**Product**
An electric multi-rotor drone that delivers small parcels in a removable cargo box.

**Who needs it and why**
Hospital laboratories and local couriers send samples and spare parts over short fixed routes. They order the aircraft ready to fly, and want it back in the air within minutes of landing.

**Goals and targets**
- Payload 4 kg; the box takes a parcel of 200 x 300 x 140 mm.
- 18 minutes of hover with full payload, with a fifth of the charge left.
- Take-off mass at most 16 kg.
- If one motor or one battery fails in flight, it still lands under control.
- Cargo and batteries are exchanged from one end, without tools, by a person or by a station's gripper.
- The cargo stays locked if power is lost.
- A damaged motor, with whatever carries it, is changed in 15 minutes with hand tools.

**Where it works**
- It lands on a flat pad 2.0 m square, and must fit within it with the propellers turning.
- It survives a landing at three times its weight.
- It flies in light rain.

**Volume and cost**
- 100 aircraft a year.
- Build cost about €7,000, parts and labour.

**The maker**
- A small light-engineering shop, without a composites workshop.
- Dedicated metal tooling pays only for a piece needed at least 200 times a year.

# The design

**What it must lift and survive**

1. **Mass and loads.** I budget 10 kg ready to fly with an empty box, so 14 kg with payload. A metal frame may use more, so I size the drives at 15 kg. A landing at three times the 16 kg limit puts 16 x 9.81 x 3 / 4 = 118 N on each of four legs.

2. **Six rotors.** With four rotors, losing one leaves no balanced set to hold the aircraft level. Eight 22-inch (559 mm) discs, 65 mm apart, measure 2.07 m across even in their narrowest direction, which is wider than the pad. Six motors on a 625 mm radius span 1,250 + 559 = 1,809 mm, with about 65 mm between discs. If one stops, its opposite is throttled back and the other four carry 15 x 9.81 / 4 = 37 N each.

3. **Drives.** Hover takes 24.5 N and 0.71 N m per rotor at about 3,550 rpm. At 5,000 rpm a rotor lifts 50 N and needs 1.42 N m. The bought 6010 motor kit gives 0.9 N m continuously and 1.6 N m at peak, directly on the propeller. With one motor out the four need 0.71 x 37 / 24.5 = 1.07 N m, which is above the continuous rating and so allowed only for the minute of a landing. The lift goes from the bell to the shaft's head, then through a clip and the lower bearing into the motor's base.

4. **Two batteries.** One pack would be simpler, but its failure would drop the aircraft. Two packs of 44.4 V and 9.0 Ah hold 799 Wh. At 1.9 kW, four fifths of that lasts 0.34 h, or 20.2 minutes; at the 16 kg limit, where hover takes 2.09 kW, it lasts 18.3. Cells of 2.8 Ah would give only about 17 minutes there, so I use 3.0 Ah ones of the same size, which may cost more. Each bears 30 A, against 25 A at the peak. Hover draws 43 A, which one pack can supply alone: its cells give 90 A.

**Cargo and batteries out of the same end**

5. **Box below, packs above, everything out at the tail.** A box that drops straight down can't get out: it is about 200 mm high and its lowest point is 42 mm above the pad. So it slides aft on two runners, in rails between the legs. The packs slide out of two bays in the hull, each held by a sprung thumb catch. The tail arms point 12 degrees nearer to straight aft than radial ones would, which moves their roots outward, clear of the bays.

6. **A latch that holds without power.** Four hooks enter slots in the box's sides. The box wall hangs plumb under the hooks' pivots, so its weight does not turn them. One servo drives both hook shafts through a 19 mm crank, which stops 5 degrees past dead centre. To lift a loaded box of about 4.7 kg, each hook raises 11.5 N on a 20-degree ramp. With friction of 0.3 that takes about 9 N at 32 mm radius, or 1.15 N m for the four. Through 30 mm of lever that is about 0.7 N m on the crank. The servo gives 1 N m continuously and 2.5 N m at peak. The hooks also press the box 0.4 mm into four rubber feet, which adds a force still to be measured. If the servo or the crank failed in flight, the box could slide out over people. So a steel pawl, pinned under the tail panel and separate from the latch, hangs by its own weight 2.4 mm behind the box's lid. A box that slides against it turns it harder shut, at three times the box's weight with 4.7 x 9.81 x 3 = 138 N. A thumb or a gripper presses the pawl's tab down at the tail to let the box out; a box going in lifts the pawl itself.

**A frame without a composites shop**

7. **Two plates, 90 mm apart.** A carbon shell or laminate would be lighter, but it would have to be bought in as finished work, against the cost target. I use 1.21 mm plates of 7075-T6, with six blocks between them. A rotor at full thrust gives 50 N x 0.475 m = 24 N m at its block, or 264 N in each plate. Pins take the shear, since their holes are tighter than the screws'.

8. **Arms that plug in.** Each arm is a bought 35 x 33 mm carbon tube, bonded into a moulded root and onto a moulded pod. At the end of the root's cone the stress is 50 N x 278 mm / 883 mm³ = 16 MPa. The bore also houses the electrical jack. Two M4 screws hold the arm in its socket. Four metal posts in each pod carry the motor's screws, so that their clamping does not rest on plastic.

9. **Legs.** Tubes of 7075-T6, 15.9 mm across with a 0.7 mm wall, splay 20 degrees. Bending at the socket's mouth is 118 N x 79 mm / 121 mm³ = 77 MPa. One cross bar ties the forward legs. There is none aft.

10. **Rain.** The canopy laps 4 mm over the belly and lies on foam at the tail, nose and arms. A foam bung in each pod's neck keeps water out of the tube. Pods and cargo box drain downward.

**Power and leads**

11. Each pack meets a floating blind-mate plug at the end of its bay. Its 74 A share of the peak runs through a connector that bears 90 A for short peaks to a distribution board between the bays. Six connectors that bear 30 A for short peaks feed the arms, which take 24 A each at full thrust. Four fused converters supply the two flight-controller inputs, the computer and the servo. A stop button opens both packs' switches.

**How the pieces are made**

- *Plates, pod covers, propeller caps, hooks, crank, links, box pawl:* laser-cut flat sheet; close holes are drilled or reamed.
- *Blocks, leg sockets, leg beams, servo stand:* milled or sawn from bar, with inside corners radiused for the cutter.
- *Arm sockets, motor bases, bells, shafts, pins:* turned, with further milling and drilling where needed.
- *Arm roots and pods (600 of each a year), pack tubs (200):* injection-moulded. These volumes reach the brief's threshold for metal tooling.
- *Canopy and belly:* vacuum-formed ASA, 1.2 mm, with 3 degrees of draft.
- *Tail panel, nose, collars, bay walls, bulkhead, box rails, tees, pack heads, lids, faces and catches:* sintered nylon, which needs no tool.
- *Small pieces:* nut bars are sawn and tapped, foam seals and bungs laser-cut, catch springs coiled.
- *Cargo box:* laser-cut polypropylene, folded hot and welded, with a plywood floor grid and a foam liner.
- *Legs, skids, cross bar:* sawn tube.
- *Bought:* carbon tubes, propellers, motor kits, bearings, controllers, cells, servo, sensors, connectors.

**Order of assembly and service**

1. Fit the latch drive, leg beams, hooks and links to the lower plate.
2. Add the sensors, computer, modem, distribution board and flight controller.
3. Fit the six root blocks with their sockets, then the bulkhead and bay walls; close with the upper plate.
4. Fit the tail panel and nose.
5. Build each arm complete with its motor and controller; plug in its harness, push it home and screw it.
6. Fit the belly, canopy, landing gear and propellers, then pin the pawl under the tail panel.
7. Slide in the packs, then the box with the latch open; it lifts the pawl, which drops behind it.

To change an arm, lift off the canopy (four screws), undo two M4 screws, draw the arm out and unplug its one connector at the socket's mouth.

**Check against the brief**

- *Payload 4 kg:* met on thrust; six rotors give 300 N against 147 N at 15 kg. The latch's closing force is to be tested.
- *Parcel 200 x 300 x 140 mm:* met; the box's mouth is 221 x 349 mm, and the liner is 163 mm deep.
- *18 minutes:* 20.2 by calculation at 15 kg. At the 16 kg limit 2 x 44.4 V x 9 Ah x 0.8 / 2.09 kW gives 18.3 minutes, so close that it must be flown at that mass.
- *16 kg:* 14 kg budgeted; to be weighed, since the metal frame may take more than a kilogram of the margin, and the 3.0 Ah cells and the pawl about 0.2 kg.
- *2.0 m pad:* met in size, 1.81 m. That leaves 95 mm a side for landing error; whether the cameras can guide it that closely has to be shown in flight, or the rotor circle must shrink.
- *Motor or battery failure:* thrust and current suffice; control is to be tested. With a motor out it isn't shown: neighbouring rotors turn opposite ways, so the four left can hardly steer the heading without tilting the aircraft. Before that test the flight controller must be set to land without holding its heading, or the rotors' tilt must change.
- *Exchange from one end, without tools:* not shown yet. By hand it is to be tested with the pawl, whose tab is held down as the box starts to move. For a station's gripper the box has no special grip, so its aft end needs one, to be tested too.
- *Locked without power:* met, by the crank past dead centre.
- *Motor changed in 15 minutes:* to be timed.
- *Landing at three times its weight:* the leg tubes hold, at 77 MPa against a yield of about 460 MPa, and even one leg alone would at 4 x 77 = 308 MPa; skids, joints and beams are to be drop-tested.
- *Light rain:* to be tested.
- *100 a year:* the processes suit it; metal tooling is kept to pieces needed 200 times or more.
- *€7,000:* not costed; parts and working hours have to be priced before release. Aluminium plates, bought tubes and formed shells serve it.

**Trade-offs I accept, and one point still open**

- The centre of gravity lies a little aft, so the tail motors work harder.
- The unlatched box clears the cross bar by only 2 mm.
- Still open, and not accepted: one servo and one crank hold both sides of the cargo. If either fails in flight, only the pawl keeps the box from sliding out over people, so before release the pawl and its lugs must be load-tested. Only its weight keeps the pawl down, so it must also be tested under the rotors' vibration.

design.py (build123d, millimetres) builds the pieces and their assembly, and ends with product, the parts list, where each made piece names the folder of its shop programs. Its other words: bodies: what moves as one, the first standing still; joins: how the copies of a body hold; joints: a tree, each at 0 in the pose drawn; after: joints that move first; flexible: thin and springy; stops: copies that meet at the end of a range; loops: pins that close a linkage; springs: their two ends; cables: drawn only; order: each copy with the way it comes from, and how far; show: about six seconds of the product at work; comes_out: pulls right out; carries: the load of its use; yearly: how many are made in a year; spec: the ratings, loads, sizes and flows of such a product; drives: what moves each axis; tools: tool points with their payload; balances: it walks, flies, swims or balances. Part 1 of 4:

FILE: design.py
"""Delivery hexacopter with two slide-in batteries and a latched cargo box. The tail faces -y."""

import math
from functools import cache

from build123d import *


def sin(a):
    return math.sin(math.radians(a))


def cos(a):
    return math.cos(math.radians(a))


def tan(a):
    return math.tan(math.radians(a))


# ---- Rotor layout
MOTOR_R = 625
ARM_L, DIHEDRAL, ROOT_Z = 368, 3, 339
TAIL_SWEEP = 12  # the tail arms swing out to clear the battery bays
HEADINGS = [0, 60, 120, 180, 240 + TAIL_SWEEP, 300 - TAIL_SWEEP]
BLADE_ANGLES = [68, -18, 172, 76, 34, 46]
REACH = ARM_L * cos(DIHEDRAL)

# ---- Frame: two plates on two leg beams
BELLY_Z, SHELL_T = 261, 1.2
BEAM_L, BEAM_W, BEAM_H = 294, 9.525, 12.7  # 3/8 x 1/2 inch bar
PLATE_T, BLOCK_H = 1.21, 90
BEAM_Z = BELLY_Z + SHELL_T
LOW_Z = BEAM_Z + BEAM_H
DECK_Z = LOW_Z + PLATE_T
UP_Z = DECK_Z + BLOCK_H
ROOF_Z = UP_Z + PLATE_T
BAY_X, BAY_Z, BAY_W = 103, DECK_Z + BLOCK_H / 2, 96
PLATE_X = 154.5
LOWER_EDGE = [(PLATE_X, -215), (PLATE_X, -150), (170, -131), (166.5, -119), (PLATE_X, -112), (PLATE_X, 72), (148, 85), (107, 85), (107, 114), (100, 123), (56, 148), (42, 160), (36, 202)]
UPPER_EDGE = [(PLATE_X, -215), (PLATE_X, -150), (195.5, -122), (192, -110.5), (PLATE_X, -116), (PLATE_X, 72), (146, 98), (102, 124), (56, 148)]
BAY_WINDOWS = [(68, 140, -204, -150), (68, 140, -68, -22), (68, 140, 22, 70)]  # x0, x1, y0, y1
PLATE_R, EAR_R, EAR_Y = 5, 10, (-150, -110)  # the ears for the tail blocks run out in larger radii
LOWER_WINDOWS = [(-36, 36, -144, -114), (-36, 36, -104, -90), (-36, 36, -50, 6), (-36, 36, 24, 70), (-36, 36, 84, 101)]
UPPER_WINDOWS = [(-52, 52, -112, -22), (-52, 52, 10, 50), (-36, 36, -204, -178), (24, 118, 82, 102), (-118, -24, 82, 102)]  # the first two open the board's screws and plugs
BEAM_TOP_X, BEAM_SHELL_X, BEAM_LEG_X = (52, 141), 60, (104, 120)
BEAM_WINDOWS, BEAM_WINDOW_H = [(3, 45), (67, 97)], 8.5
M3_CLEAR, M4_CLEAR, PILOT_22, PILOT_29, CLINCH_D = 3.4, 4.5, 1.7, 2.3, 4.2
TAP_DEPTH = 8

# ---- Arm roots
SOCKET_BORE, SOCKET_D, SEAT_D, SEAT_L = 46, 48.4, 48.5, 14
LONG_SOCKET, SHORT_SOCKET, SEAT_LIP, LIP_D = 108, 74, 3, 44
SOCKET_PIN_X, SOCKET_PIN_D = 9, 3
CABLE_SLOT = (-73, 30, 13)  # middle, length, width
BLOCK_T, WEB_T, WEB_W, HUB_D = 19, 7, 44, 56
BLOCK_WINDOW = (15.5, 22, 19)  # height of its middle, width, height
ROOT_TAPS = [(-16, 16), (-16, 16)]  # across the web, in its foot and in its top
TAIL_TAPS, TAIL_MARGIN, TAIL_TAP_DEPTH = [(-26, -14), (-26, 14)], 4, 7.5
ROOT_PINS, TAIL_PINS, PIN_DEPTH, PIN_HOLE = (-8, 8), (-20, 6), 4, 3.1  # one in the foot and one in the top: they set the arm's direction, and take its shear
INSIDE_R = 3.5
ARM_SCREWS, ARM_SCREW_HOLE = (-12, -45), 4.3
NUT_BAR_L, NUT_BAR_W, NUT_BAR_T, NUT_FLAT = 42, 9.525, 3.175, 20.8  # 3/8 x 1/8 inch bar
BUNG_GRIP, BUNG_T, LANE, JACK_X = 0.5, 4, 3.6, -46
COLLAR_D, COLLAR_X0, COLLAR_X1, COLLAR_STEP, COLLAR_LIP_D, COLLAR_LIP_L, COLLAR_T = 66, -3, -26, -18, 54, 6, 1.3

SEAM_Z, SHELL_DRAFT, SKIRT = 338, 3, 5
LAP, LAP_STEP = 4, 2.2  # the canopy laps over the belly, and sheds the rain
TAIL_Y, SHELL_Y0, SHELL_Y1, NOSE_Y = -236, -224, 205, 236
SPACER_L, SPACERS = 28, [(x, y) for x in (-92, 92) for y in (-124, 75)]
GASKET_W, GASKET_T, GASKET_GAP, GASKET_FOOT = 4, 2, 1.4, LAP / 2 + 0.5  # foam tape under the canopy's edges, squeezed by 30 per cent
# y, half width, top, camber of the top, upper and lower corner radius
TAIL_ROW, NOSE_ROW = (SHELL_Y0, 162, 378, 1, 8, 8), (SHELL_Y1, 70, 380, 4, 24, 20)
HULL_STEPS = 15
HULL_STEP = (SHELL_Y1 - SHELL_Y0) / HULL_STEPS
HULL_ROWS = [(SHELL_Y0 - HULL_STEP, 162, 373, 1, 8, 8), TAIL_ROW, (-180, 162, 390, 6, 15, 13), (-125, 162, 405, 16, 22, 18), (65, 162, 405, 16, 22, 18),
             (100, 158, 403, 14, 22, 18), (150, 122, 395, 9, 23, 19), NOSE_ROW, (SHELL_Y1 + HULL_STEP, 44, 371, 3, 24, 20)]
NOSE_ROWS = [(SHELL_Y1 + 0.3, *NOSE_ROW[1:]), (222, 53, 373, 3, 23, 19), (NOSE_Y, 32, 360, 2, 18, 16)]
# along the arm from its root, inner and outer side, height over and depth under the seam, fullness
STUB_ROWS = [(-135, -62, 62, 52, 46, 2.3), (-95, -43, 43, 45, 39, 2.2), (-65, -34, 34, 37, 33, 2.1), (-35, -30.6, 30.6, 30.6, 30.6, 2), (-14, -30.3, 30.3, 30.3, 30.3, 2)]
SHOULDER_ROWS = [(-150, -75, -6, 36, 52, 2.2), (-120, -95, 20, 44, 66, 2.2), (-85, -115, 36, 47, 72, 2.3), (-45, -120, 36, 45, 71, 2.2), (-12, -120, 34, 43, 67, 2.1)]
SHOULDER_FACE, SHOULDER_R, STUB_END, NOTCH_D, NOTCH_LIP = -4.2, 6, COLLAR_X1 - 0.5, 56, 0.7
SHOULDER_SEAL_D, SHOULDER_SEAL_L = 59.5, 8
PAD_FLANK, POST_FLANK, POST_R = 20, 6, 3
WHIPS = [(222, 0, 301), (-222, 0, 301), (203, -142, 286), (-203, -142, 286)]
WHIP_L, WHIP_LEAN, WHIP_HOLE, SEAL_T = 148, 4, 6.5, 0.8
LANDING_EYE, BEACON, BEACON_R, LEAD_HOLE = (-181, -112, 271.5), (0, -204, 389), 14, 6
LEG_WINDOWS, WINDOW_R = [(94, 156.5, 66, 102), (94, 158.5, -102, -66)], 5  # each for a leg and a hook, and the hull's drain
RANGER_Y, RANGER_L, RANGER_W, RANGER_TAPS = -210, 48, 16, 34
BOX_EYE, BOX_EYE_D, BOX_EYE_TAPS = (0, 194), 10, 20  # over the lid's front edge, so that it sees the box only within 2 mm of its stops
GROMMETS, GROMMET_D, GROMMET_BORE, GROMMET_LIP = [(0, RANGER_Y + 17), (-40, 134)], 9, 6, 1.5
DRIVER_HOLE = 7  # in the belly, under the screws of what is changed in service

# ---- Tail panel and nose
PANEL_T, COVER_T, LIP_L, LIP_T, LIP_PLAY = 2.8, 2, 4.8, 1.5, 0.3
BOSS_BASE, BOSS_TOP, BOSS_PROUD, BOSS_H = 104, 80, 4, 108
BUTTON_X, BUTTON_Z, BUTTON_D, BUTTON_HOLE = 16.5, 336, 22, 19.2
ROCKER_Z, ROCKER_W, ROCKER_H, ROCKER_RIM = 289, 45, 38, 2.5
STATUS_Z, STATUS_D, STATUS_HOLE = 316, 8, 6
KEY_W, KEY_Z, KEY_PLAY, KEY_RIB = 8, -41.5, 0.5, 3  # a tooth in each bay's mouth stops the rib of a pack that is upside down
TAIL_LUGS = [(x, -209) for x in (-43, 43)]
NOSE_LUGS = [(x, 196) for x in (-25, 25)]
LUG_W, LUG_H, STRAP_T = 9, 10, 2
BOX_STOP_X, BOX_STOP_Z = 34, 238
PAWL_X, PAWL_Y, PAWL_R, PAWL_L, PAWL_TAB, PAWL_W, PAWL_LUG, PAWL_SWING = 32, -228.5, 4.5, 32, 24, 10, 4, 18  # between the rangefinder and a driver hole
PAWL_Z = BELLY_Z - PAWL_R  # both ends of its swing are against the panel's underside
DOWN_EYE_Y, FRONT_EYES, LENS_D = 219, [(x, 325) for x in (-18, 18)], 12  # a stereo pair looks ahead

# ---- Arm: a carbon tube, bonded in a root cone and on the pod's neck
ARM_D, ARM_BORE, ARM_BOND = 35, 33, 0.3
SPIGOT_D, SPIGOT_L, ARM_T = 45.8, 55, 2
FLANGE_D, FLANGE_T, FLARE_L, ROOT_D, CONE_L, CONE_LIP = 52, 1.2, 25, 45, 90, 1
ROOT_RIBS, ROOT_RIB_T, CONE_SEAT = 8, 1.4, 15
NECK_X, NECK_L, TIP_D, BLEND_R = -55, 30, 31.4, 4  # from the motor's axis
POD_D, POD_RIM_D, POD_FOOT_D, POD_LOW, POD_TOP, POD_BORE = 79, 75.2, 63, -18, 22, 72
COVER_D, COVER_SINK, DISC_T = 60, 1, 1.9
MOUNT_PCD, MOUNT_BOSS_D, POST_HOLE, FLOOR_HOLE = 52, 9, 5.2, 55
POST_D, POST_BORE, POST_SINK, BOSS_RELIEF = 5, 3.2, 1, 0.4  # the posts enter the motor's base, which stands clear of the bosses
ESC_W, ESC_L, ESC_H, PAD_T = 26, 42, 9, 0.5
LAMP_X, LAMP_THREAD, LAMP_PITCH, LAMP_ROOM = 22, 8, 0.75, 14.4
VENT_W, COVER_VENTS = 4.5, [(90, 24.5, 18), (180, 17.5, 26), (180, 24.5, 18), (270, 24.5, 18)]  # angle, radius, length; the bell draws air through them, and rain runs out
COVER_Z = POD_LOW + COVER_SINK
NECK_BUNG_X, NECK_BUNG_D, NECK_BUNG_T, NECK_LANE, NECK_LEAD_Z, LEAD_GRIP = -44, 28.5, 3, 5.5, -7.5, 0.4
ARM_LEADS, LEAD_TIER = [("red", 3), ("black", 3), ("grey", 2.6)], 3.5  # plus, minus and signal, in this order in every arm's jack

# ---- Motor, size 6010, from the foot of its base
BEARING_BORE, BEARING_D, BEARING_W = 6, 15, 5  # 696, sealed
BEARING_SEAT, JOURNAL_D = BEARING_D - 0.01, BEARING_BORE - 0.02  # N7, and a sliding fit that is bonded, so that no press goes through the balls
BASE_D, LUG_T, BASE_LUG_W, TOWER_D, TOWER_SEAT, TOWER_H, TOWER_BORE = 61, 6, 10, 23, 19.95, 22, 13
STATOR_D, STATOR_Z, STATOR_H, TEETH, COIL_H = 60, 10, 10, 24, 2.5
RING_D, RING_BORE, RING_Z0, RING_Z1, MAGNETS, AIR_GAP = 67, 64.4, 9, 24, 28, 0.4
BELL_T, BELL_HUB_D, PROP_Z, SPOKES, VENT_PCD, VENT_D = 2.5, 24, 31, 6, 43, 15
SHAFT_PRESS, PILOT_D, PILOT_L = 0.02, 4, 7
SHAFT_HEAD_D, SHAFT_HEAD_Z = 7.2, PROP_Z - 2  # the head takes the lift from the bell
SHIM_T, WAVE_T = 0.5, 0.5  # a wave washer over the upper bearing preloads both; the lift goes through the shim and the lower one
UPPER_BEARING_Z = TOWER_H - WAVE_T - BEARING_W
PROP_HUB_D, PROP_T, PROP_HOLES, PROP_PITCH = 28, 8, 12, 168  # 22 x 6.6 inch; 4 mm pilot, two M3 at 12
# radius, chord, thickness, share of the blade angle
BLADE_ROWS = [(9, 17, 6.5, 0), (24, 21, 6.5, 0.2), (45, 33, 6, 0.6), (75, 48, 5.5, 1), (110, 51, 4.6, 1), (160, 44, 3.6, 1), (215, 32, 2.6, 1), (258, 20, 1.7, 1), (279, 7, 1, 1)]

# ---- Batteries, from the middle of the pack's face
PACK_W, PACK_H, PACK_L, PACK_T, HEAD_W, HEAD_L, FACE_T = 82, 80, 313, 1.5, 94, 20, 3
GRIP_X, GRIP_W, GRIP_H, GRIP_DEEP, THUMB_Z, THUMB_W, THUMB_H = 24, 18, 36, 14, 39, 14, 6
GRIP_UNDERCUT = 5
LEDGE_Z, LEDGE_W, LEDGE_H = -33, 22, 10
FACE_SCREWS = [(x, z) for x in (-42.5, 42.5) for z in (-42.5, 42.5)]
CATCH_T, CATCH_Z, CATCH_TRAVEL, TONGUE_W, TONGUE_Z, TONGUE_RAMP, GUIDE_X = 5, 25, 4, 12, 51, 30, 15
SPRING_D, SPRING_WIRE, SPRING_L, SPRING_FREE, SPRING_COILS = 4.6, 0.5, 22, 30, 16
CELL_PITCH, CELL_ROWS, CELL_COLUMNS, CELLS_Y, CELLS_H = 19, 9, 4, 213, 68  # 18650 cells, well forward for the balance
CELLS_W, CELLS_L = CELL_PITCH * CELL_COLUMNS + 1, CELL_PITCH * CELL_ROWS + 1
LID_SCREWS, LID_SINK = [(x, y) for x in (-36.5, 36.5) for y in (24, 120, PACK_L - 5)], 2.2
PACK_VENT, PACK_VENT_D, PATCH_D, PATCH_T = (16, CELLS_Y), 8, 19, 0.3
BMS_Y, BMS_W, BMS_L, BMS_POST = 87, 68, 50, 7
BMS_SCREWS = [(x, BMS_Y + y) for x in (-29, 29) for y in (-20, 20)]
PLUG_Z, PLUG_W, PLUG_H, PLUG_L, PLUG_SCREWS, PLUG_EAR, PLUG_FLOAT = 22, 44, 12, 23, 66, 5, 1
SOCKET_L, SOCKET_FLANGE, GUIDE_PIN_X, GUIDE_PIN_D = 12, 1.4, 18, 4
GUIDE_REACH, POWER_REACH, SIGNAL_REACH = 11, 8, 5  # into the socket: the pins meet first, the enable blade last
BAY_PLAY, RAIL_PLAY, END_PLAY, BAY_T, RAIL_W, BRACE_W = 0.5, 0.3, 2, 1.2, 11, 4
BULKHEAD_T, RIB_T, RIB_L, GUSSET_L = 2, 1.5, 8, 30
CABLE_WINDOW, LOCK_LEAD_Z = (10, 50, -3, 34), 348
TENON_X, TENON_Z, TENON_W, TENON_L, TENON_H, TENON_PLAY = 46, 18, 3, 4, 14, 0.4
TUB_DRAFT, TUB_R, TUB_Y, PILLAR, PILLAR_HEAD = 0.6, 4, HEAD_L - 1, 7.5, 9.6
COLUMNS, COLUMN_D = [(x, y) for x in (-46.2, 46.2) for y in (36, 182, 300)], 7
BAY_BACK = PACK_L + END_PLAY + BULKHEAD_T

SKID_X, SKID_Z, SKID_L, LEG_Y, SPLAY = 243, 13, 392, 80, 20
TUBE_D, TUBE_T, BAR_D, BAR_T, BAR_Z, BAR_L = 15.875, 0.7, 7.938, 1.2, 35, 446  # 5/8 and 5/16 inch tube
LEG_FOOT, LEG_L, LEG_BOLT = 10, 248, 241  # along the leg from the skid
TEE_D, TEE_L, TEE_H, TEE_LUG_D, TEE_LUG_L, BOND = 21, 32, 44, 13, 14, 0.4
CUP_D, CUP_W, CUP_BORE, CUP_MOUTH, CUP_ROUND, FOOT_X0, FOOT_Z = 22, 20, 16, 230, 12, 98, 252.6
HEAD_SINK, HEAD_D, BUMPER_X = 4.5, 8, 129.5  # the hooks draw the box 0.4 into the bumpers
CAP_L, CAP_END, CAP_GRIP = 26, 6, 0.8

BOX_W, BOX_L, BOX_Z, BOX_TOP = 268, 392, 46, 250
WRAP_T, BOARD_T, LID_H, LID_PLAY, FLAP = 1, 0.8, 30, 0.5, 20
FOOT_TABS, FOOT_TAB_W, FOOT_TAB_H, FOOT_NOTCH = (-63, 63), 44, 4, 4
WRAP_W, WRAP_L = BOX_W - 2 * (BOARD_T + LID_PLAY), BOX_L - 2 * (BOARD_T + LID_PLAY)
WRAP_TOP = BOX_TOP - BOARD_T
RIM_W = 22  # keeps the sides from bowing off the hooks
GRID_T, GRID_RAIL, SLATS, SLAT_W = 4, 10, 6, 16
FOAM_T, LINER_H = 3, 166
SLOT_W, SLOT_H = 9, 11
LID_SIDE, TUCK_W, TUCK_L, TUCK_SLOT = 6, 50, 8, 2.4  # a tab on each end of the lid tucks into the box
STRIP_X, STRIP_W, STRIP_L, STRIP_T = 92, 14, 200, 2
DRAINS, DRAIN_D = [(x, y) for x in FOOT_TABS for y in (-160, 160)], 8

# ---- Runners on the box, and the rails between the legs that they slide in
RUNNER_W, RUNNER_T, RUNNER_L, RUNNER_Z, RUNNER_NOSE, RUNNER_WAIST = 8, 5, 380, 238.5, 30, 4.8
BOX_RAIL_L, BOX_RAIL_T, BOX_RAIL_X, BOX_RAIL_LUG = 180, 2.5, 135, 4
RAIL_DROP, RAIL_LIFT, RAIL_SIDE, FLARE_RUN, FLARE_RISE = 1, 0.7, 0.8, 10, (4, 2.5)  # unlatched, the box lies 1 mm low, and the hooks' toes lift it
PEG, PEG_D, PEG_L, PEG_HOLE = (138.5, 257.4), 4, 6, 4.2

# ---- Cargo latch
HOOK_X, HOOK_Y, HOOK_Z, LINK_T = (WRAP_W - WRAP_T) / 2, 94, BEAM_Z + BEAM_H / 2, 3.04
HOOK_R, HOOK_W, HOOK_EYE_D, SHANK_ANGLE = 31, 6, 11, 21  # the box hangs plumb under the pivots, and so doesn't turn the hooks
TOE_ANGLE, TIP_ANGLE, TOE_LEAD = -17, -29, 2.5  # the toe's ramp lifts a box that comes in low
HOOK_HUB_D, HOOK_HUB_L, HUB_PIN_D = 9, 6.4, 2
LEVER_L, LEVER_LEAN, EYE_D = 31, 15, 9
CRANK_R, OVER_CENTRE, LATCH_SWING, FINGER_L, FINGER_W = 19, 5, 130, 35, 8
STOP_Z, STOP_D, STOP_PRESS = 27, 6, 0.02
BAR_SHAFT_D, SHAFT_HALF, PIN_D, PIN_PLAY, PIN_COLLAR_D, PIN_COLLAR_L = 5, HOOK_Y + 2.5, 4, 0.04, 7, 2
LINK_BUSH_D, SHAFT_BUSH_D, BUSH_PRESS, BUSH_L, BUSH_FLANGE = 5.5, 7, 0.05, 5, 1
SERVO_L, SERVO_W, SERVO_X, SERVO_HOLES, HORN_PCD = 40.5, 20, 10, (48, 10), 14  # standard servo, 25-tooth horn
LEAD_NOTCH_W, LEAD_NOTCH_L, RELIEF_L, SERVO_LEAD_Z = 4.4, 5.5, 2, -23
STAND_Y, STAND_T, STAND_W, STAND_TOP, STAND_TAPS = HOOK_Y + 21, 6.35, 64, 42, (-15, 35)
LOCK_EYE, LOCK_BACK = (2.2, FINGER_L), 11  # the finger covers the switch in its last 3 degrees only, past dead centre
LEVER_PIN = (HOOK_X + LEVER_L * sin(LEVER_LEAN), HOOK_Z + LEVER_L * cos(LEVER_LEAN))
CRANK_Z = LEVER_PIN[1]
CRANK_PIN = (CRANK_R * cos(OVER_CENTRE), -CRANK_R * sin(OVER_CENTRE))
LINK_L = math.hypot(LEVER_PIN[0] - CRANK_PIN[0], CRANK_PIN[1])
LINK_W, LINK_ANGLE = 6, math.degrees(math.asin(-CRANK_PIN[1] / LINK_L))
LINK_Y = HOOK_Y - LINK_T - PIN_COLLAR_L - 0.1
HUB_Y = HOOK_Y - (LINK_T + HOOK_HUB_L) / 2

# ---- Electronics
BOARD_W, BOARD_L, BOARD_R, BOARD_Y, PCB_T, STANDOFF_L = 100, 156, 4, -34, 1.6, 12
BOARD_Z = LOW_Z + STANDOFF_L
BOARD_SCREWS = [(x, y) for x in (-45, 45) for y in (-107, 39)]
FC_Y, FC_W, FC_L, FC_H = -22, 44, 62, 20
DAMPER_H, DAMPER_WAIST = 10, 5  # four of 0.5 N/mm under 65 g: 28 Hz, against 50 to 83 Hz of the rotors
DAMPERS = [(x, FC_Y + y) for x in (-18, 18) for y in (-37, 37)]
ARM_SOCKETS = [(42, -42), (42, 20), (-42, 20), (-42, -42), (-42, -78), (42, -78)]
SIGNAL_OFFSET = -15
SIGNAL_SOCKETS = [(x, y + SIGNAL_OFFSET) for x, y in ARM_SOCKETS]
PACK_SOCKETS = [(19, 35), (-19, 35)]
XT30_PITCH, XT30_HOLE, XT90_PITCH, XT90_HOLE, XH_PITCH, XH_HOLE, PLUG_GRIP = 5, 1.8, 11, 5, 2.5, 0.95, 0.05
# x, y and number of pins
AUX_SOCKETS = {"right bus": (9.5, -69, 10), "left bus": (-9.5, -69, 10), "tail": (0, -107, 4), "right pack": (31, 10, 4), "left pack": (-31, 10, 4)}
FEED_SOCKETS = {"servo": (-31, -14, 3), "computer": (31, -14, 4)}
MODEM_Y, MODEM_TAPS, COMPUTER_Y, COMPUTER_TAPS = -166, 40, 171, 56
GNSS_Y, GNSS_TAPS = (-150, 116), 24
CLIP_X, CLIP_Y, OVER_H = 122, (0, -80), 3.8  # where the harnesses cross the upper plate, and how high

BOTH = (1, -1)
UP = (Align.CENTER, Align.CENTER, Align.MIN)
DOWN = (Align.CENTER, Align.CENTER, Align.MAX)
TO_TAIL, TO_NOSE, UNDER = Rot(90, 0, 0), Rot(-90, 0, 0), Rot(180, 0, 0)  # where a part's z then points

# ---- Places that several pieces share
ROOTS = [Pos(MOTOR_R * cos(60 * k) - REACH * cos(h), MOTOR_R * sin(60 * k) - REACH * sin(h), 0) * Rot(0, 0, h) for k, h in enumerate(HEADINGS)]
ARMS = [root * Pos(0, 0, ROOT_Z) * Rot(0, -DIHEDRAL, 0) for root in ROOTS]
PODS = [arm * Pos(ARM_L, 0, 0) for arm in ARMS]
ROTORS = [pod * Rot(0, 0, blade - h) for pod, blade, h in zip(PODS, BLADE_ANGLES, HEADINGS)]
BLOCKS = [root * Pos(-SEAT_LIP - (LONG_SOCKET if k < 4 else SHORT_SOCKET), 0, DECK_Z) for k, root in enumerate(ROOTS)]
BAYS = [Pos(s * BAY_X, TAIL_Y, BAY_Z) for s in BOTH]
SIDES = [Rot(0, 0, 0), Rot(0, 0, 180)]
GEAR = [side * Pos(0, s * LEG_Y, 0) for side in SIDES for s in BOTH]
LEG = Pos(SKID_X, 0, SKID_Z) * Rot(0, -SPLAY, 0)


def at(place, x=0, y=0, z=0):
    return tuple((place * Pos(x, y, z)).position)


MOUNTS = [(MOUNT_PCD / 2 * cos(a), MOUNT_PCD / 2 * sin(a)) for a in range(45, 360, 90)]
FOOT_SCREWS, TOP_SCREWS = ([at(BLOCKS[k], WEB_T / 2, -y if k == 4 else y)[:2] for k in range(6) for y in (ROOT_TAPS if k < 4 else TAIL_TAPS)[end]] for end in (0, 1))
FOOT_PINS, TOP_PINS = ([at(BLOCKS[k], WEB_T / 2, (-1 if k == 4 else 1) * (ROOT_PINS if k < 4 else TAIL_PINS)[end])[:2] for k in range(6)] for end in (0, 1))
BAY_SCREWS = [at(bay, x, y)[:2] for bay in BAYS for x, y in COLUMNS]
STRAP_SCREWS = [(x, y) for x, y in BAY_SCREWS if abs(x) > BAY_X and y < TAIL_Y + 2 * HEAD_L]
BEAM_SCREWS = [(s * x, t * LEG_Y) for t in BOTH for s in BOTH for x in BEAM_TOP_X]
BELLY_SCREWS = [(s * BEAM_SHELL_X, t * LEG_Y) for t in BOTH for s in BOTH]
STAND_SCREWS = [(x, STAND_Y + STAND_T / 2) for x in STAND_TAPS]
SERVO_SCREWS = [(SERVO_X + s * SERVO_HOLES[0] / 2, t * SERVO_HOLES[1] / 2) for s in BOTH for t in BOTH]
DECK_SCREWS = [(s * pitch / 2, y) for pitch, y in ((MODEM_TAPS, MODEM_Y), (COMPUTER_TAPS, COMPUTER_Y)) for s in BOTH]
SENSOR_SCREWS = [(x + s * pitch / 2, y) for pitch, (x, y) in ((RANGER_TAPS, (0, RANGER_Y)), (BOX_EYE_TAPS, BOX_EYE)) for s in BOTH]
GNSS_SCREWS = [(s * GNSS_TAPS / 2, y) for y in GNSS_Y for s in BOTH]
CANOPY_SEATS = [(x, y, ROOF_Z + SPACER_L + SHELL_T) for x, y in SPACERS]


# ---- Sketch helpers
def outline(points, plane=Plane.XZ):
    """A closed figure of straight sides, to revolve or extrude."""
    with BuildSketch(plane) as sketch:
        Polygon(*points, align=None)
    return sketch.sketch


def rounds(spots, d, plane=Plane.XY):
    with BuildSketch(plane) as sketch:
        with Locations(*spots):
            Circle(d / 2)
    return sketch.sketch


def oblongs(spans, r=0, plane=Plane.XY):
    """Rectangles (x0, x1, y0, y1) with corners of radius r."""
    with BuildSketch(plane) as sketch:
        for x0, x1, y0, y1 in spans:
            with Locations(((x0 + x1) / 2, (y0 + y1) / 2)):
                w, h = abs(x1 - x0), abs(y1 - y0)
                RectangleRounded(w, h, min(r, min(w, h) / 2 - 0.5)) if r else Rectangle(w, h)
    return sketch.sketch


def span(w, h, x=0, y=0):
    return (x - w / 2, x + w / 2, y - h / 2, y + h / 2)


def both_sides(spans):
    return [(s * x0, s * x1, y0, y1) for x0, x1, y0, y1 in spans for s in BOTH]


def across(y):
    """The upright plane at y, seen from the tail: extrusions run toward -y."""
    return Plane.XZ.offset(-y)


def level(z):
    return Plane.XY.offset(z)


# ---- Hull
def row_at(rows, x):
    """The row at x on curves that pass through the given ones without overshoot, and its slopes."""
    rates = [[(v - u) / (b[0] - a[0]) for u, v in zip(a, b)] for a, b in zip(rows, rows[1:])]
    slopes = [rates[0], *([2 * p * q / (p + q) if p * q > 0 else 0 for p, q in zip(a, b)] for a, b in zip(rates, rates[1:])), rates[-1]]
    k = max(k for k in range(len(rows) - 1) if rows[k][0] <= x)
    h = rows[k + 1][0] - rows[k][0]
    t, ends = (x - rows[k][0]) / h, list(zip(rows[k], rows[k + 1], slopes[k], slopes[k + 1]))
    return ([(1 + 2 * t) * (1 - t) ** 2 * a + t * (1 - t) ** 2 * h * p + t * t * (3 - 2 * t) * b + t * t * (t - 1) * h * q for a, b, p, q in ends],
            [6 * t * (1 - t) * (b - a) / h + (1 - t) * (1 - 3 * t) * p + t * (3 * t - 2) * q for a, b, p, q in ends])


def even(rows, count):
    return [row_at(rows, rows[0][0] + (rows[-1][0] - rows[0][0]) * i / (count - 1)) for i in range(count)]


def hull_edges(row, side, wall=0, slope=(0, 0, 0), skirt=0):
    """The hull's section over (side 1) or under the seam: drafted flanks, round corners and a cambered top."""
    y, half, top, camber, r_top, r_low = row
    half -= wall * math.hypot(1, slope[1])
    high, camber, r = (top - SEAM_Z - wall * math.hypot(1, slope[2]), camber, r_top - wall) if side > 0 else (SEAM_Z - BELLY_Z - wall, 0, r_low - wall)
    lean = tan(SHELL_DRAFT)
    corner = Vector(half - lean * (high - camber), high - camber)
    down, over = Vector(lean, -1).normalized() * r, Vector(-1, 2 * camber / half).normalized() * r
    right = [Vector(half + lean * skirt, -skirt), corner + down, corner + down * 0.45, corner + over * 0.45, corner + over,
             Vector((corner.X + over.X) / 3, (4 * high - corner.Y - over.Y) / 3)]
    p = [Vector(v.X, y, SEAM_Z + side * v.Y) for v in right + [Vector(-v.X, v.Y) for v in right[::-1]]]
    return [Edge.make_line(*p[:2]), Edge.make_bezier(*p[1:5]), Edge.make_bezier(*p[4:8]), Edge.make_bezier(*p[7:11]), Edge.make_line(*p[10:])]


def widened(row, side=1):
    """A row as the canopy (side 1) has it: wider than the belly by the lap's step."""
    return (row[0], row[1] + LAP_STEP * (side > 0), *row[2:])


def hull_section(row, wall=0, y=None):
    row = row if y is None else (y, *row[1:])
    return Face(Wire(hull_edges(row, 1, wall) + hull_edges(row, -1, wall)))


def closed(edges):
    return Wire([*edges, Edge.make_line(edges[-1] @ 1, edges[0] @ 0)])


def belly_lip(row, wall, y):
    return Face(closed(hull_edges((y, *row[1:]), -1, wall)))


def canopy_band(y0, y1, gap, t):
    """An arch of thickness t from y0 to y1 that follows the canopy's inside at this gap."""
    arches = []
    for row, slope in (row_at(HULL_ROWS, y) for y in (y0, y1)):
        outer, inner = (hull_edges(widened(row), 1, SHELL_T + wall, slope, -GASKET_FOOT) for wall in (gap, gap + t))
        arches.append(Wire([*outer, Edge.make_line(outer[-1] @ 1, inner[-1] @ 1), *inner[::-1], Edge.make_line(inner[0] @ 0, outer[0] @ 0)]))
    return Solid.make_loft(arches, ruled=True)


def oval(x, y0, y1, high, n, side, lean=0):
    """Half a superellipse across a stub, which leans back by the draft."""
    points = []
    for a in range(0, 181, 15):
        r = (abs(cos(a)) ** n + abs(sin(a)) ** n) ** (-1 / n)
        z = (high + SKIRT) * r * sin(a) - SKIRT
        points.append(Vector(x - lean * z, (y0 + y1) / 2 + (y1 - y0) / 2 * r * cos(a), SEAM_Z + side * z))
    up = Vector(-lean, 0, side) * ((high + SKIRT) * math.pi / 12)
    return closed([Edge.make_spline(points, [up, -up], parameters=list(range(13)), scale=False)])


def oval_rows(rows, count, side, wall):
    k, flank = (3, wall - LAP_STEP) if side > 0 else (4, wall)
    return [(r[0], r[1] + flank * math.hypot(1, s[1]), r[2] - flank * math.hypot(1, s[2]), r[k] - wall * math.hypot(1, s[k]), r[5]) for r, s in even(rows, count)]


def shoulder(side, wall):
    rows = oval_rows(SHOULDER_ROWS, 14, side, wall)
    (_, y0, y1, high, n), r = rows[-1], SHOULDER_R - wall
    for a in (0, 22.5, 45, 67.5, 85):
        inset = r * (1 - cos(a))
        rows.append((SHOULDER_FACE + LAP_STEP * (side > 0) - SHOULDER_R + r * sin(a), y0 + inset, y1 - inset, high - inset, n))
    return Solid.make_loft([oval(*row, side, tan(SHELL_DRAFT)) for row in rows]).moved(ROOTS[5])


def lip_end(side):
    return SHOULDER_FACE + LAP_STEP * (side > 0) + NOTCH_LIP


def arm_lip(side, wall):
    """A boss on the shoulder's face; with its end cut off, it is the tail arm's notch"""
    r, end, foot = NOTCH_D / 2 + SHELL_T - wall, lip_end(side) + 5 - wall, side * (SEAM_Z - ROOT_Z) - SKIRT
    flank = r - foot * tan(SHELL_DRAFT)
    a, b, top, c, d = (Vector(end - h * tan(SHELL_DRAFT), y, ROOT_Z + side * h) for y, h in ((flank, foot), (r, 0), (0, r), (-r, 0), (-flank, foot)))
    arch = closed([Edge.make_line(a, b), Edge.make_three_point_arc(b, top, c), Edge.make_line(c, d)])
    return Solid.extrude(Face(arch), (SHOULDER_FACE - SHOULDER_R - end, 0, 0)).moved(ROOTS[5])


def seat(spot, r, deep, way, wall, flank=PAD_FLANK):
    """A flat seat for a fitting; way is where its flanks widen."""
    r -= wall * tan(45 - flank / 2)
    return Solid.make_cone(r, r + deep * tan(flank), deep, Plane((spot[0], spot[1], spot[2] + way * wall), z_dir=(0, 0, way)))


def post(spot, r, wall):
    """A round-edged seat that hangs from the belly."""
    cone = seat(spot, r, SEAM_Z - 10 - spot[2], 1, wall, POST_FLANK)
    return cone.fillet(POST_R - wall, cone.faces().sort_by(Axis.Z)[0].edges())


@cache
def hull_form(side, wall):
    """The solid canopy (side 1) or belly, or with a wall the room inside it."""
    body = Solid.make_loft([closed(hull_edges(widened(row, side), side, wall, slope, SKIRT)) for row, slope in even(HULL_ROWS, HULL_STEPS + 3)])
    stub = Solid.make_loft([oval(*row, side) for row in oval_rows(STUB_ROWS, 10, side, wall)])
    right = shoulder(side, wall).fuse(arm_lip(side, wall))
    limbs = [*(stub.moved(root) for root in ROOTS[:4]), right, right.mirror(Plane.YZ)]
    if side > 0:
        return body.fuse(*limbs, seat(BEACON, BEACON_R + 1, 12, -1, wall)).cut(*(seat(spot, 7, 6, 1, -wall) for spot in CANOPY_SEATS))
    return body.fuse(*limbs, post(LANDING_EYE, 14.5, wall), *(post(spot, 9, wall) for spot in WHIPS))


def shell_trim(side):
    """What is cut from a formed shell: its skirt, the two ends, and the ends of the stubs and of the tail arms' lips."""
    with BuildPart() as trim:
        with Locations((0, 0, SEAM_Z - side * LAP / 2)):
            Box(600, 600, 20, align=DOWN if side > 0 else UP)
        extrude(oblongs([(-200, 200, SHELL_Y0 - 40, SHELL_Y0), (-77, 77, SHELL_Y1, SHELL_Y1 + 40)], plane=level(SEAM_Z)), 100, both=True)
        with Locations(*(root * Pos(STUB_END + 10, 0, SEAM_Z) for root in ROOTS[:4])):
            Box(20, 72, 80)
        with Locations(*(root * Pos(lip_end(side) + 3, 0, SEAM_Z) for root in ROOTS[4:])):
            Box(6, NOTCH_D + 4, 80)
    return trim.part


def belly_windows():
    with BuildSketch() as sketch:
        add(oblongs(both_sides(LEG_WINDOWS), WINDOW_R))
        add(oblongs([span(RANGER_L + 1, RANGER_W + 1, 0, RANGER_Y)], RANGER_W / 2))
        add(oblongs(both_sides([(NOSE_LUGS[1][0] - 5, BOX_STOP_X + LUG_W / 2 + 1, NOSE_LUGS[1][1] - 5, SHELL_Y1 + 6)]), 4))
    return sketch.sketch


CANOPY_HOLES = [(BEACON, LEAD_HOLE), *((spot, M3_CLEAR) for spot in CANOPY_SEATS)]
BELLY_HOLES = [(LANDING_EYE, LEAD_HOLE), ((*BOX_EYE, BELLY_Z), BOX_EYE_D), *((spot, WHIP_HOLE) for spot in WHIPS), *(((x, y, BELLY_Z), M3_CLEAR) for x, y in BELLY_SCREWS),
               *(((x, y, BELLY_Z), DRIVER_HOLE) for x, y in DECK_SCREWS + STAND_SCREWS + TAIL_LUGS)]


def make_canopy():
    holes = [Pos(spot) * Cylinder(d / 2, 6) for spot, d in CANOPY_HOLES]
    skin = hull_form(1, 0).cut(hull_form(1, SHELL_T), shell_trim(1), *holes)
    with BuildPart() as canopy:
        add(skin)
    return canopy.part


def make_belly():
    holes = [Pos(spot) * Cylinder(d / 2, 6) for spot, d in BELLY_HOLES]
    windows = extrude(Pos(0, 0, BELLY_Z - 1) * belly_windows(), 22)
    skin = hull_form(-1, 0).cut(hull_form(-1, SHELL_T), shell_trim(-1), *windows.solids(), *holes)
    with BuildPart() as belly:
        add(skin)
    return belly.part


def make_tail_panel():
    back, face = SHELL_Y0 - LIP_PLAY, TAIL_Y - BOSS_PROUD
    lip, rim, window_top = SHELL_T + LIP_PLAY + 0.3, widened(TAIL_ROW), BAY_Z + BAY_W / 2
    with BuildPart() as panel:
        loft([hull_section(rim, 1.5, TAIL_Y), hull_section(rim, 0, TAIL_Y + 1.5), hull_section(rim, 0, back)], ruled=True)
        extrude(belly_lip(TAIL_ROW, lip, back), LIP_L, dir=(0, 1, 0))
        extrude(hull_section(TAIL_ROW, lip + LIP_T, TAIL_Y + PANEL_T), 20, dir=(0, 1, 0), mode=Mode.SUBTRACT)
        add(canopy_band(back - LIP_T, back + LIP_L, GASKET_GAP, LIP_T))
        middle = BELLY_Z + 3 + BOSS_H / 2
        loft([oblongs([span(BOSS_BASE, BOSS_H + 2, 0, middle)], 3, across(TAIL_Y)), oblongs([span(BOSS_TOP, BOSS_H - 2, 0, middle)], 3, across(face))])
        extrude(oblongs([span(BOSS_TOP - 6, BOSS_H - 6, 0, middle)], 3, across(TAIL_Y + PANEL_T)), PANEL_T + BOSS_PROUD - COVER_T, mode=Mode.SUBTRACT)
        extrude(oblongs([span(BAY_W, BAY_W, s * BAY_X, BAY_Z) for s in BOTH], 4, across(TAIL_Y + PANEL_T)), 10, mode=Mode.SUBTRACT)
        extrude(oblongs([(s * BAY_X - KEY_W / 2, s * BAY_X + KEY_W / 2, BAY_Z - BAY_W / 2 - 2, BAY_Z + KEY_Z) for s in BOTH], 1, across(TAIL_Y + PANEL_T)), PANEL_T)
        lead_in = [(TAIL_Y, window_top), (TAIL_Y + PANEL_T / 2, window_top), (TAIL_Y, window_top + PANEL_T / 2 * tan(TONGUE_RAMP))]
        for s in BOTH:
            extrude(outline(lead_in, Plane.YZ.offset(s * BAY_X)), GRIP_X + TONGUE_W, both=True, mode=Mode.SUBTRACT)
        extrude(rounds([(s * BUTTON_X, BUTTON_Z) for s in BOTH], BUTTON_HOLE, across(TAIL_Y)), 10, mode=Mode.SUBTRACT)
        extrude(rounds([(0, STATUS_Z)], STATUS_HOLE + 0.2, across(TAIL_Y)), 10, mode=Mode.SUBTRACT)
        extrude(oblongs([span(ROCKER_W - 2 * ROCKER_RIM, ROCKER_H - 2 * ROCKER_RIM, 0, ROCKER_Z)], 0, across(TAIL_Y)), 10, mode=Mode.SUBTRACT)
        for z in (DECK_Z, UP_Z - LUG_H):
            extrude(oblongs([(x - LUG_W / 2, x + LUG_W / 2, TAIL_Y + PANEL_T, y + LUG_W / 2) for x, y in TAIL_LUGS], 0, level(z)), LUG_H)
            extrude(rounds(TAIL_LUGS, PILOT_29, level(z)), LUG_H, mode=Mode.SUBTRACT)
        # straps to the upper plate hold the outer corners against the packs' catches
        for x, y in STRAP_SCREWS:
            step, end, top = y - LUG_W / 2, y + LUG_W / 2, window_top + PANEL_T
            side = [(TAIL_Y + PANEL_T, window_top), (step - 1, window_top), (step, ROOF_Z), (end, ROOF_Z), (end, ROOF_Z + STRAP_T), (step + 1.3, ROOF_Z + STRAP_T), (step + 1.3, top), (TAIL_Y + PANEL_T, top)]
            extrude(outline(side, Plane.YZ.offset(x)), LUG_W / 2, both=True)
        extrude(rounds(STRAP_SCREWS, M3_CLEAR, level(ROOF_Z)), STRAP_T, mode=Mode.SUBTRACT)
        # two lugs under the panel carry the box's pawl
        near = PAWL_W / 2 + 0.3
        extrude(oblongs([(PAWL_X + s * near, PAWL_X + s * (near + PAWL_LUG), PAWL_Y - 4, PAWL_Y + 4) for s in BOTH], 0, level(PAWL_Z - 4)), BELLY_Z + 2 - PAWL_Z + 4)
        extrude(rounds([(PAWL_Y, PAWL_Z)], SOCKET_PIN_D - STOP_PRESS, Plane.YZ.offset(PAWL_X)), PAWL_W, both=True, mode=Mode.SUBTRACT)
    return panel.part


def make_nose():
    lip, back, rows = SHELL_T * 1.5 + LIP_PLAY + 0.3, NOSE_ROWS[0][0], [widened(row) for row in NOSE_ROWS]
    with BuildPart() as nose:
        loft([hull_section(row) for row in rows])
        extrude(belly_lip(NOSE_ROW, lip, back), LIP_L, dir=(0, -1, 0))
        room = [hull_section(NOSE_ROW, lip + LIP_T, back - LIP_L), hull_section(NOSE_ROW, lip + LIP_T, back), hull_section(rows[1], COVER_T + 0.3),
                hull_section(rows[2], COVER_T + 0.3, NOSE_Y - COVER_T)]
        loft(room, ruled=True, mode=Mode.SUBTRACT)
        add(canopy_band(back - LIP_L, back + LIP_T, GASKET_GAP, LIP_T))
        extrude(oblongs([span(22, 22, 0, DOWN_EYE_Y)], 2, level(BELLY_Z + COVER_T)), 4, mode=Mode.SUBTRACT)
        extrude(rounds([(0, DOWN_EYE_Y)], LENS_D + 0.4, level(BELLY_Z)), COVER_T, mode=Mode.SUBTRACT)
        extrude(rounds(FRONT_EYES, LENS_D + 0.4, across(NOSE_Y)), COVER_T, mode=Mode.SUBTRACT)
        for x, y in NOSE_LUGS:
            side = [(y - LUG_W / 2, DECK_Z), (back, DECK_Z), (back, BELLY_Z + 2), (back + 14, BELLY_Z + 2), (back + 10, DECK_Z + LUG_H), (y - LUG_W / 2, DECK_Z + LUG_H)]
            extrude(outline(side, Plane.YZ.offset(x)), LUG_W / 2, both=True)
        # the box's stops, which bring its slots in line with the hooks
        stop = [(BOX_L / 2, BOX_STOP_Z), (BOX_L / 2 + 5, BOX_STOP_Z), (back + 9, BELLY_Z + 2), (back + 6, LOW_Z - 2), (BOX_L / 2, LOW_Z - 2)]
        for s in BOTH:
            extrude(outline(stop, Plane.YZ.offset(s * BOX_STOP_X)), LUG_W / 2, both=True)
        extrude(rounds(NOSE_LUGS, PILOT_29, level(DECK_Z)), LUG_H, mode=Mode.SUBTRACT)
    return nose.part


def end_gasket(y):
    with BuildPart() as gasket:
        add(canopy_band(y - GASKET_W / 2, y + GASKET_W / 2, GASKET_GAP - GASKET_T, GASKET_T))
    return gasket.part


def make_tail_gasket():
    return end_gasket(SHELL_Y0 + LIP_L / 2)


def make_nose_gasket():
    return end_gasket(SHELL_Y1 - LIP_L / 2)


def stub_arch(gap, x):
    """In an arm's frame, the upright section at x that follows the inside of the canopy's stub at this gap."""
    (_, _, half, high, *_), _ = row_at(STUB_ROWS, STUB_END)
    with BuildSketch(Plane(Rot(0, DIHEDRAL, 0) * Pos(0, 0, SEAM_Z - SKIRT - ROOT_Z) * Plane.YZ.offset(x).location)) as arch:
        Ellipse(half + LAP_STEP - SHELL_T - gap, high + SKIRT - SHELL_T - gap)
        add(oblongs([(-COLLAR_D, COLLAR_D, SKIRT + GASKET_FOOT, COLLAR_D)]), mode=Mode.INTERSECT)
    return arch.sketch


def make_collar_gasket():
    with BuildPart() as gasket:
        extrude(stub_arch(GASKET_GAP - GASKET_T, STUB_END - 0.5), -GASKET_W)
        extrude(stub_arch(GASKET_GAP, STUB_END - 0.5), -GASKET_W, mode=Mode.SUBTRACT)
    return gasket.part


def make_shoulder_seal():
    """Foam on a tail arm's socket; the lips of both shells squeeze it."""
    with BuildPart() as seal:
        with BuildSketch():
            Circle(SHOULDER_SEAL_D / 2)
            Circle((SOCKET_D - BUNG_GRIP) / 2, mode=Mode.SUBTRACT)
        extrude(amount=SHOULDER_SEAL_L)
    return seal.part


def make_collar():
    """Bonded on its socket; the canopy's stub lies on the gasket of its lip, and lifts off it."""
    bore, rim, lip, end, wall = SOCKET_D / 2 + 0.2, COLLAR_D / 2, COLLAR_LIP_D / 2, COLLAR_X1 - COLLAR_LIP_L, COLLAR_X1 + 3.5
    with BuildPart() as collar:
        with BuildSketch() as section:
            Polygon((COLLAR_X0, bore), (COLLAR_X0, rim), (end, rim), (end, lip - COLLAR_T), (wall, lip - COLLAR_T), (wall, rim - COLLAR_T), (COLLAR_X0 - 4.5, rim - COLLAR_T),
                    (COLLAR_X0 - 2, rim - 4), (COLLAR_X0 - 2, bore + COLLAR_T), (COLLAR_STEP, bore + COLLAR_T), (COLLAR_STEP, bore + 0.4), (COLLAR_STEP + 1, bore), align=None)
            fillet(section.vertices().group_by(Axis.X)[-1].sort_by(Axis.Y)[-1], 5)
        revolve(axis=Axis.X)
        with BuildSketch(Plane(Rot(0, DIHEDRAL, 0) * Plane.YZ.offset(COLLAR_X1).location)):
            with Locations((0, COLLAR_X1 * sin(DIHEDRAL))):
                Circle(COLLAR_D)
                Circle(lip, mode=Mode.SUBTRACT)
        extrude(amount=-2 * COLLAR_LIP_L, mode=Mode.SUBTRACT)
        extrude(stub_arch(GASKET_GAP, COLLAR_X1 + 1), -COLLAR_LIP_L - 1)
        extrude(rounds([(0, 0)], 2 * (lip - COLLAR_T), Plane.YZ.offset(wall)), -2 * COLLAR_LIP_L, mode=Mode.SUBTRACT)
        extrude(rounds([(ARM_SCREWS[0], 0)], HEAD_D + 3, level(bore + 0.5)), rim - bore - 1.5)
        extrude(rounds([(ARM_SCREWS[0], 0)], HEAD_D + 0.5), COLLAR_D, mode=Mode.SUBTRACT)
    return collar.part


# ---- Frame
def plate_sketch(edge, windows, holes):
    with BuildSketch() as plate:
        Polygon(*edge, *((-x, y) for x, y in edge[::-1]), align=None)
        ears = [v for v in plate.vertices() if math.isclose(abs(v.X), PLATE_X) and EAR_Y[0] - 1 < v.Y < EAR_Y[1]]
        others = [v for v in plate.vertices() if v not in ears]
        fillet(ears, EAR_R)
        fillet(others, PLATE_R)
        add(oblongs(both_sides(BAY_WINDOWS) + windows, 6), mode=Mode.SUBTRACT)
        add(rounds(BAY_SCREWS + TAIL_LUGS + holes, M3_CLEAR), mode=Mode.SUBTRACT)
    return plate.sketch


def make_lower_plate():
    with BuildPart() as plate:
        extrude(plate_sketch(LOWER_EDGE, LOWER_WINDOWS, FOOT_SCREWS + BEAM_SCREWS + STAND_SCREWS + DECK_SCREWS + SENSOR_SCREWS + NOSE_LUGS), PLATE_T)
        extrude(rounds(BOARD_SCREWS + DAMPERS, CLINCH_D), PLATE_T, mode=Mode.SUBTRACT)
        extrude(rounds(GROMMETS, GROMMET_D) + rounds(FOOT_PINS, PIN_HOLE), PLATE_T, mode=Mode.SUBTRACT)
    return plate.part


def make_upper_plate():
    with BuildPart() as plate:
        extrude(plate_sketch(UPPER_EDGE, UPPER_WINDOWS, TOP_SCREWS + GNSS_SCREWS + SPACERS), PLATE_T)
        extrude(rounds(TOP_PINS, PIN_HOLE), PLATE_T, mode=Mode.SUBTRACT)
    return plate.part


def make_leg_beam():
    with BuildPart() as beam:
        Box(BEAM_L, BEAM_W, BEAM_H)
        extrude(oblongs(both_sides([(x0, x1, -BEAM_WINDOW_H / 2, BEAM_WINDOW_H / 2) for x0, x1 in BEAM_WINDOWS]), INSIDE_R, Plane.XZ), BEAM_W, both=True, mode=Mode.SUBTRACT)
        extrude(rounds([(s * HOOK_X, 0) for s in BOTH], SHAFT_BUSH_D, Plane.XZ), BEAM_W, both=True, mode=Mode.SUBTRACT)
        extrude(rounds([(s * x, 0) for s in BOTH for x in (*BEAM_TOP_X, BEAM_SHELL_X)], 3), BEAM_H, both=True, mode=Mode.SUBTRACT)
        extrude(rounds([(s * x, 0) for s in BOTH for x in BEAM_LEG_X], 4), BEAM_H, both=True, mode=Mode.SUBTRACT)
    return beam.part


def socket_profile(length):
    """Radius and place along the arm, from the mouth round the outside and back through the bore."""
    r, body = SOCKET_BORE / 2, SOCKET_D / 2
    return [(r + 0.5, 0), (body - 0.2, 0), (body, -0.2), (body, 1 - length), (body - 0.3, -length), (r, -length), (r, -1)]


def arm_socket(length):
    with BuildPart() as socket:
        revolve(outline([(x, r) for r, x in socket_profile(length)], Plane.XY), Axis.X)
        extrude(rounds([(x, 0) for x in ARM_SCREWS], ARM_SCREW_HOLE), SOCKET_D, mode=Mode.SUBTRACT)
        extrude(rounds([(SOCKET_PIN_X - length, 0)], SOCKET_PIN_D, Plane.XZ), -SOCKET_D, mode=Mode.SUBTRACT)
        if length == LONG_SOCKET:
            extrude(socket_slot(), SOCKET_D, mode=Mode.SUBTRACT)
    return socket.part


def socket_slot():
    with BuildSketch() as slot:
        with Locations((CABLE_SLOT[0], 0)):
            SlotOverall(*CABLE_SLOT[1:])
    return slot.sketch


def make_long_socket():
    return arm_socket(LONG_SOCKET)


def make_short_socket():
    return arm_socket(SHORT_SOCKET)


def seat_place(length):
    """The bottom of a socket's seat in its block, with x along the arm."""
    return Pos(length + SEAT_LIP, 0, ROOT_Z - DECK_Z) * Rot(0, -DIHEDRAL, 0) * Pos(-length, 0, 0)


def hub_height(length):
    return round(at(seat_place(length), BLOCK_T / 2 - SEAT_LIP)[2], 1)


def seat_room(length):
    mouth = SEAT_L - 0.5
    profile = [(-8, 0), (-8, LIP_D / 2), (0, LIP_D / 2), (0, SEAT_D / 2), (mouth, SEAT_D / 2), (mouth + 5, SEAT_D / 2 + 5 * tan(30)), (mouth + 5, 0)]
    with BuildPart() as room:
        revolve(outline(profile, Plane.XY), Axis.X)
    return room.part.moved(seat_place(length))

def root_block_sketch():
    with BuildSketch() as web:
        add(oblongs([(-WEB_W / 2, WEB_W / 2, 0, BLOCK_H)]))
        add(rounds([(0, hub_height(LONG_SOCKET))], HUB_D))
        fillet([v for v in web.vertices() if abs(abs(v.X) - WEB_W / 2) < 0.01 and 1 < v.Y < BLOCK_H - 1], 8)
        add(oblongs([span(*BLOCK_WINDOW[1:], 0, BLOCK_WINDOW[0])], INSIDE_R + 1), mode=Mode.SUBTRACT)
    return web.sketch


def tail_block_sketch(hand):
    z, r = hub_height(SHORT_SOCKET), HUB_D / 2
    inner, foot, top = TAIL_TAPS[0][0] - TAIL_MARGIN, TAIL_TAPS[0][1] + TAIL_MARGIN, TAIL_TAPS[1][1] + TAIL_MARGIN
    high, low = ((hand * r * cos(a), z + r * sin(a)) for a in (21, -38))
    with BuildSketch() as web:
        with BuildLine():
            Polyline(low, (hand * foot, 0), (hand * inner, 0), (hand * inner, BLOCK_H), (hand * top, BLOCK_H), high)
            ThreePointArc(high, (hand * r, z), low)
        make_face()
        with BuildSketch(mode=Mode.SUBTRACT) as window:
            Polygon(*((hand * y, h) for y, h in ((inner + 7, 13), (foot - 2, 13), (0.5, z - r - 3), (inner + 7, z - r + 5))), align=None)
            fillet(window.vertices(), INSIDE_R)
    return web.sketch


def root_block(web, length, taps, pins, depth=TAP_DEPTH):
    """A hub on a web that stands between the plates."""
    room = seat_room(length)
    with BuildPart() as block:
        extrude(rounds([(0, hub_height(length))], HUB_D, Plane.YZ), BLOCK_T)
        extrude(Plane.YZ * web, WEB_T, dir=(1, 0, 0))
        add(room, mode=Mode.SUBTRACT)
        extrude(rounds([at(seat_place(length), SOCKET_PIN_X)[::2]], SOCKET_PIN_D, Plane.XZ), -HUB_D, mode=Mode.SUBTRACT)
        for z, ys, pin in zip((0, BLOCK_H), taps, pins):
            extrude(rounds([(WEB_T / 2, y) for y in ys], 3, level(z)), depth, both=True, mode=Mode.SUBTRACT)
            extrude(rounds([(WEB_T / 2, pin)], SOCKET_PIN_D, level(z)), PIN_DEPTH, both=True, mode=Mode.SUBTRACT)
    return block.part


def tail_holes(hand):
    return [[hand * y for y in ys] for ys in TAIL_TAPS], [hand * y for y in TAIL_PINS]


def tail_block(hand):
    return root_block(tail_block_sketch(hand), SHORT_SOCKET, *tail_holes(hand), TAIL_TAP_DEPTH)


def make_root_block():
    return root_block(root_block_sketch(), LONG_SOCKET, ROOT_TAPS, ROOT_PINS)


def make_right_tail_block():
    return tail_block(1)


def make_left_tail_block():
    return tail_block(-1)


BAY_SIDE, COLUMN_X = PACK_W / 2 + BAY_PLAY, COLUMNS[-1][0] + COLUMN_D / 2
BAY_JOINT = COLUMNS[-1][1] - COLUMN_D / 2  # where the walls end, and the bulkhead's cheeks begin


def braced_windows(y0, y1):
    """Two windows between y0 and y1, each with a cross of braces."""
    w, h = (y1 - y0) / 2 - 13, 62
    with BuildSketch(Plane.YZ) as windows:
        with Locations(*(((y0 + y1) / 2 + s * (w / 2 + 5), 0) for s in BOTH)):
            RectangleRounded(w, h, 3)
            for s in BOTH:
                Rectangle(math.hypot(w, h), BRACE_W, rotation=s * math.degrees(math.atan2(h, w)), mode=Mode.SUBTRACT)
    return windows.sketch


def make_bay_wall():
    """The right wall of a bay, with a rail under and over the pack; turned over, it is the left one."""
    rail, end = PACK_H / 2 + RAIL_PLAY, BAY_JOINT - TENON_PLAY / 2
    *columns, last = [(x, y) for x, y in COLUMNS if x > 0]
    with BuildPart() as wall:
        extrude(oblongs([(BAY_SIDE, BAY_SIDE + BAY_T, HEAD_L, end), (BAY_SIDE, COLUMN_X, end - 2, end), *(span(COLUMN_D + 1, 2, x - 0.5, y) for x, y in columns)]), BLOCK_H / 2, both=True)
        for s in BOTH:
            side = [(HEAD_L, rail + 1), (HEAD_L + 4, rail), (end, rail), (end, rail + 2), (HEAD_L, rail + 2)]
            extrude(outline([(y, s * z) for y, z in side], Plane.YZ.offset(BAY_SIDE)), RAIL_W, dir=(-1, 0, 0))
            extrude(oblongs([span(COLUMN_D + 1, COLUMN_D, x - 0.5, y) for x, y in columns], 1, level(s * BLOCK_H / 2)), -s * 13)
            extrude(rounds(columns, PILOT_29, level(s * BLOCK_H / 2)), -s * 10, mode=Mode.SUBTRACT)
        for (_, y0), (_, y1) in zip(columns, [*columns[1:], last]):
            extrude(braced_windows(y0, y1), BLOCK_H, mode=Mode.SUBTRACT)
        extrude(oblongs([span(TENON_W, TENON_H, TENON_X, s * TENON_Z) for s in BOTH], 0, across(end)), -TENON_L)
        chamfer(wall.faces().group_by(Axis.Y)[-1].edges(), 0.6)
    return wall.part


PLUG_MOUNTS = [(s * BAY_X + t * PLUG_SCREWS / 2, PLUG_Z) for s in BOTH for t in BOTH]
PLUG_SEAT = PLUG_EAR + PLATE_T + GROMMET_LIP


def make_bulkhead():
    """The frame's shear web, across the ends of both bays. Four cheeks take the plates' screws and the walls' tenons; ribs and pins carry the plugs."""
    back, cheek, half = BAY_BACK - BULKHEAD_T, BAY_SIDE + RAIL_PLAY, BLOCK_H / 2
    wide, sides = cheek + BULKHEAD_T, [(s * BAY_X, t) for s in BOTH for t in BOTH]
    with BuildPart() as bulkhead:
        with BuildSketch(across(BAY_BACK)):
            Rectangle(2 * (BAY_X + wide), BLOCK_H)
            add(oblongs([span(PLUG_W + 2 * PLUG_FLOAT, PLUG_H + 2 * PLUG_FLOAT, s * BAY_X, PLUG_Z) for s in BOTH] + both_sides([CABLE_WINDOW]), 4), mode=Mode.SUBTRACT)
            add(rounds([(s * BAY_X + t * 19, -18) for s in BOTH for t in BOTH], 26) + rounds([(0, LOCK_LEAD_Z - BAY_Z)], 10), mode=Mode.SUBTRACT)
        extrude(amount=BULKHEAD_T)
        extrude(oblongs([(x + t * cheek, x + t * out, BAY_JOINT, y) for x, t in sides for out, y in ((wide, back), (COLUMN_X, BAY_JOINT + BULKHEAD_T))]), half, both=True)
        for s in BOTH:
            extrude(oblongs([(x + t * cheek, x + t * COLUMN_X, BAY_JOINT, BAY_JOINT + COLUMN_D) for x, t in sides], 0, level(s * half)), -s * 13)
            extrude(rounds([(x + t * COLUMNS[-1][0], COLUMNS[-1][1]) for x, t in sides], PILOT_29, level(s * half)), -s * 10, mode=Mode.SUBTRACT)
            for x, t in sides:
                extrude(outline([(x + t * cheek, BAY_JOINT), (x + t * cheek, back), (x + t * (cheek - GUSSET_L), back)], level(s * half)), BULKHEAD_T, dir=(0, 0, -s))
        extrude(oblongs([span(TENON_W + TENON_PLAY, TENON_H + TENON_PLAY, x + t * TENON_X, s * TENON_Z) for x, t in sides for s in BOTH], 0, across(BAY_JOINT)), -BULKHEAD_T, mode=Mode.SUBTRACT)
        extrude(oblongs([span(2 * wide, RIB_T, s * BAY_X, PLUG_Z + t * (PLUG_H + RIB_T / 2)) for s in BOTH for t in BOTH], 0, across(BAY_BACK)), -RIB_L)
        extrude(rounds(PLUG_MOUNTS, GROMMET_D + 2, across(BAY_BACK)), GROMMET_LIP - PLUG_EAR)
        extrude(rounds(PLUG_MOUNTS, GROMMET_BORE, across(BAY_BACK)), -PLUG_SEAT)
        extrude(rounds(PLUG_MOUNTS, PILOT_29, across(back)), -BULKHEAD_T - PLUG_SEAT, mode=Mode.SUBTRACT)
        extrude(rounds([(x, y - TAIL_Y) for x, y in BEAM_SCREWS], DRIVER_HOLE, level(-half)), 2.5, mode=Mode.SUBTRACT)
    return bulkhead.part


# ---- Arm with its root and pod
ARM_PIN_X = NECK_X - NECK_L / 2
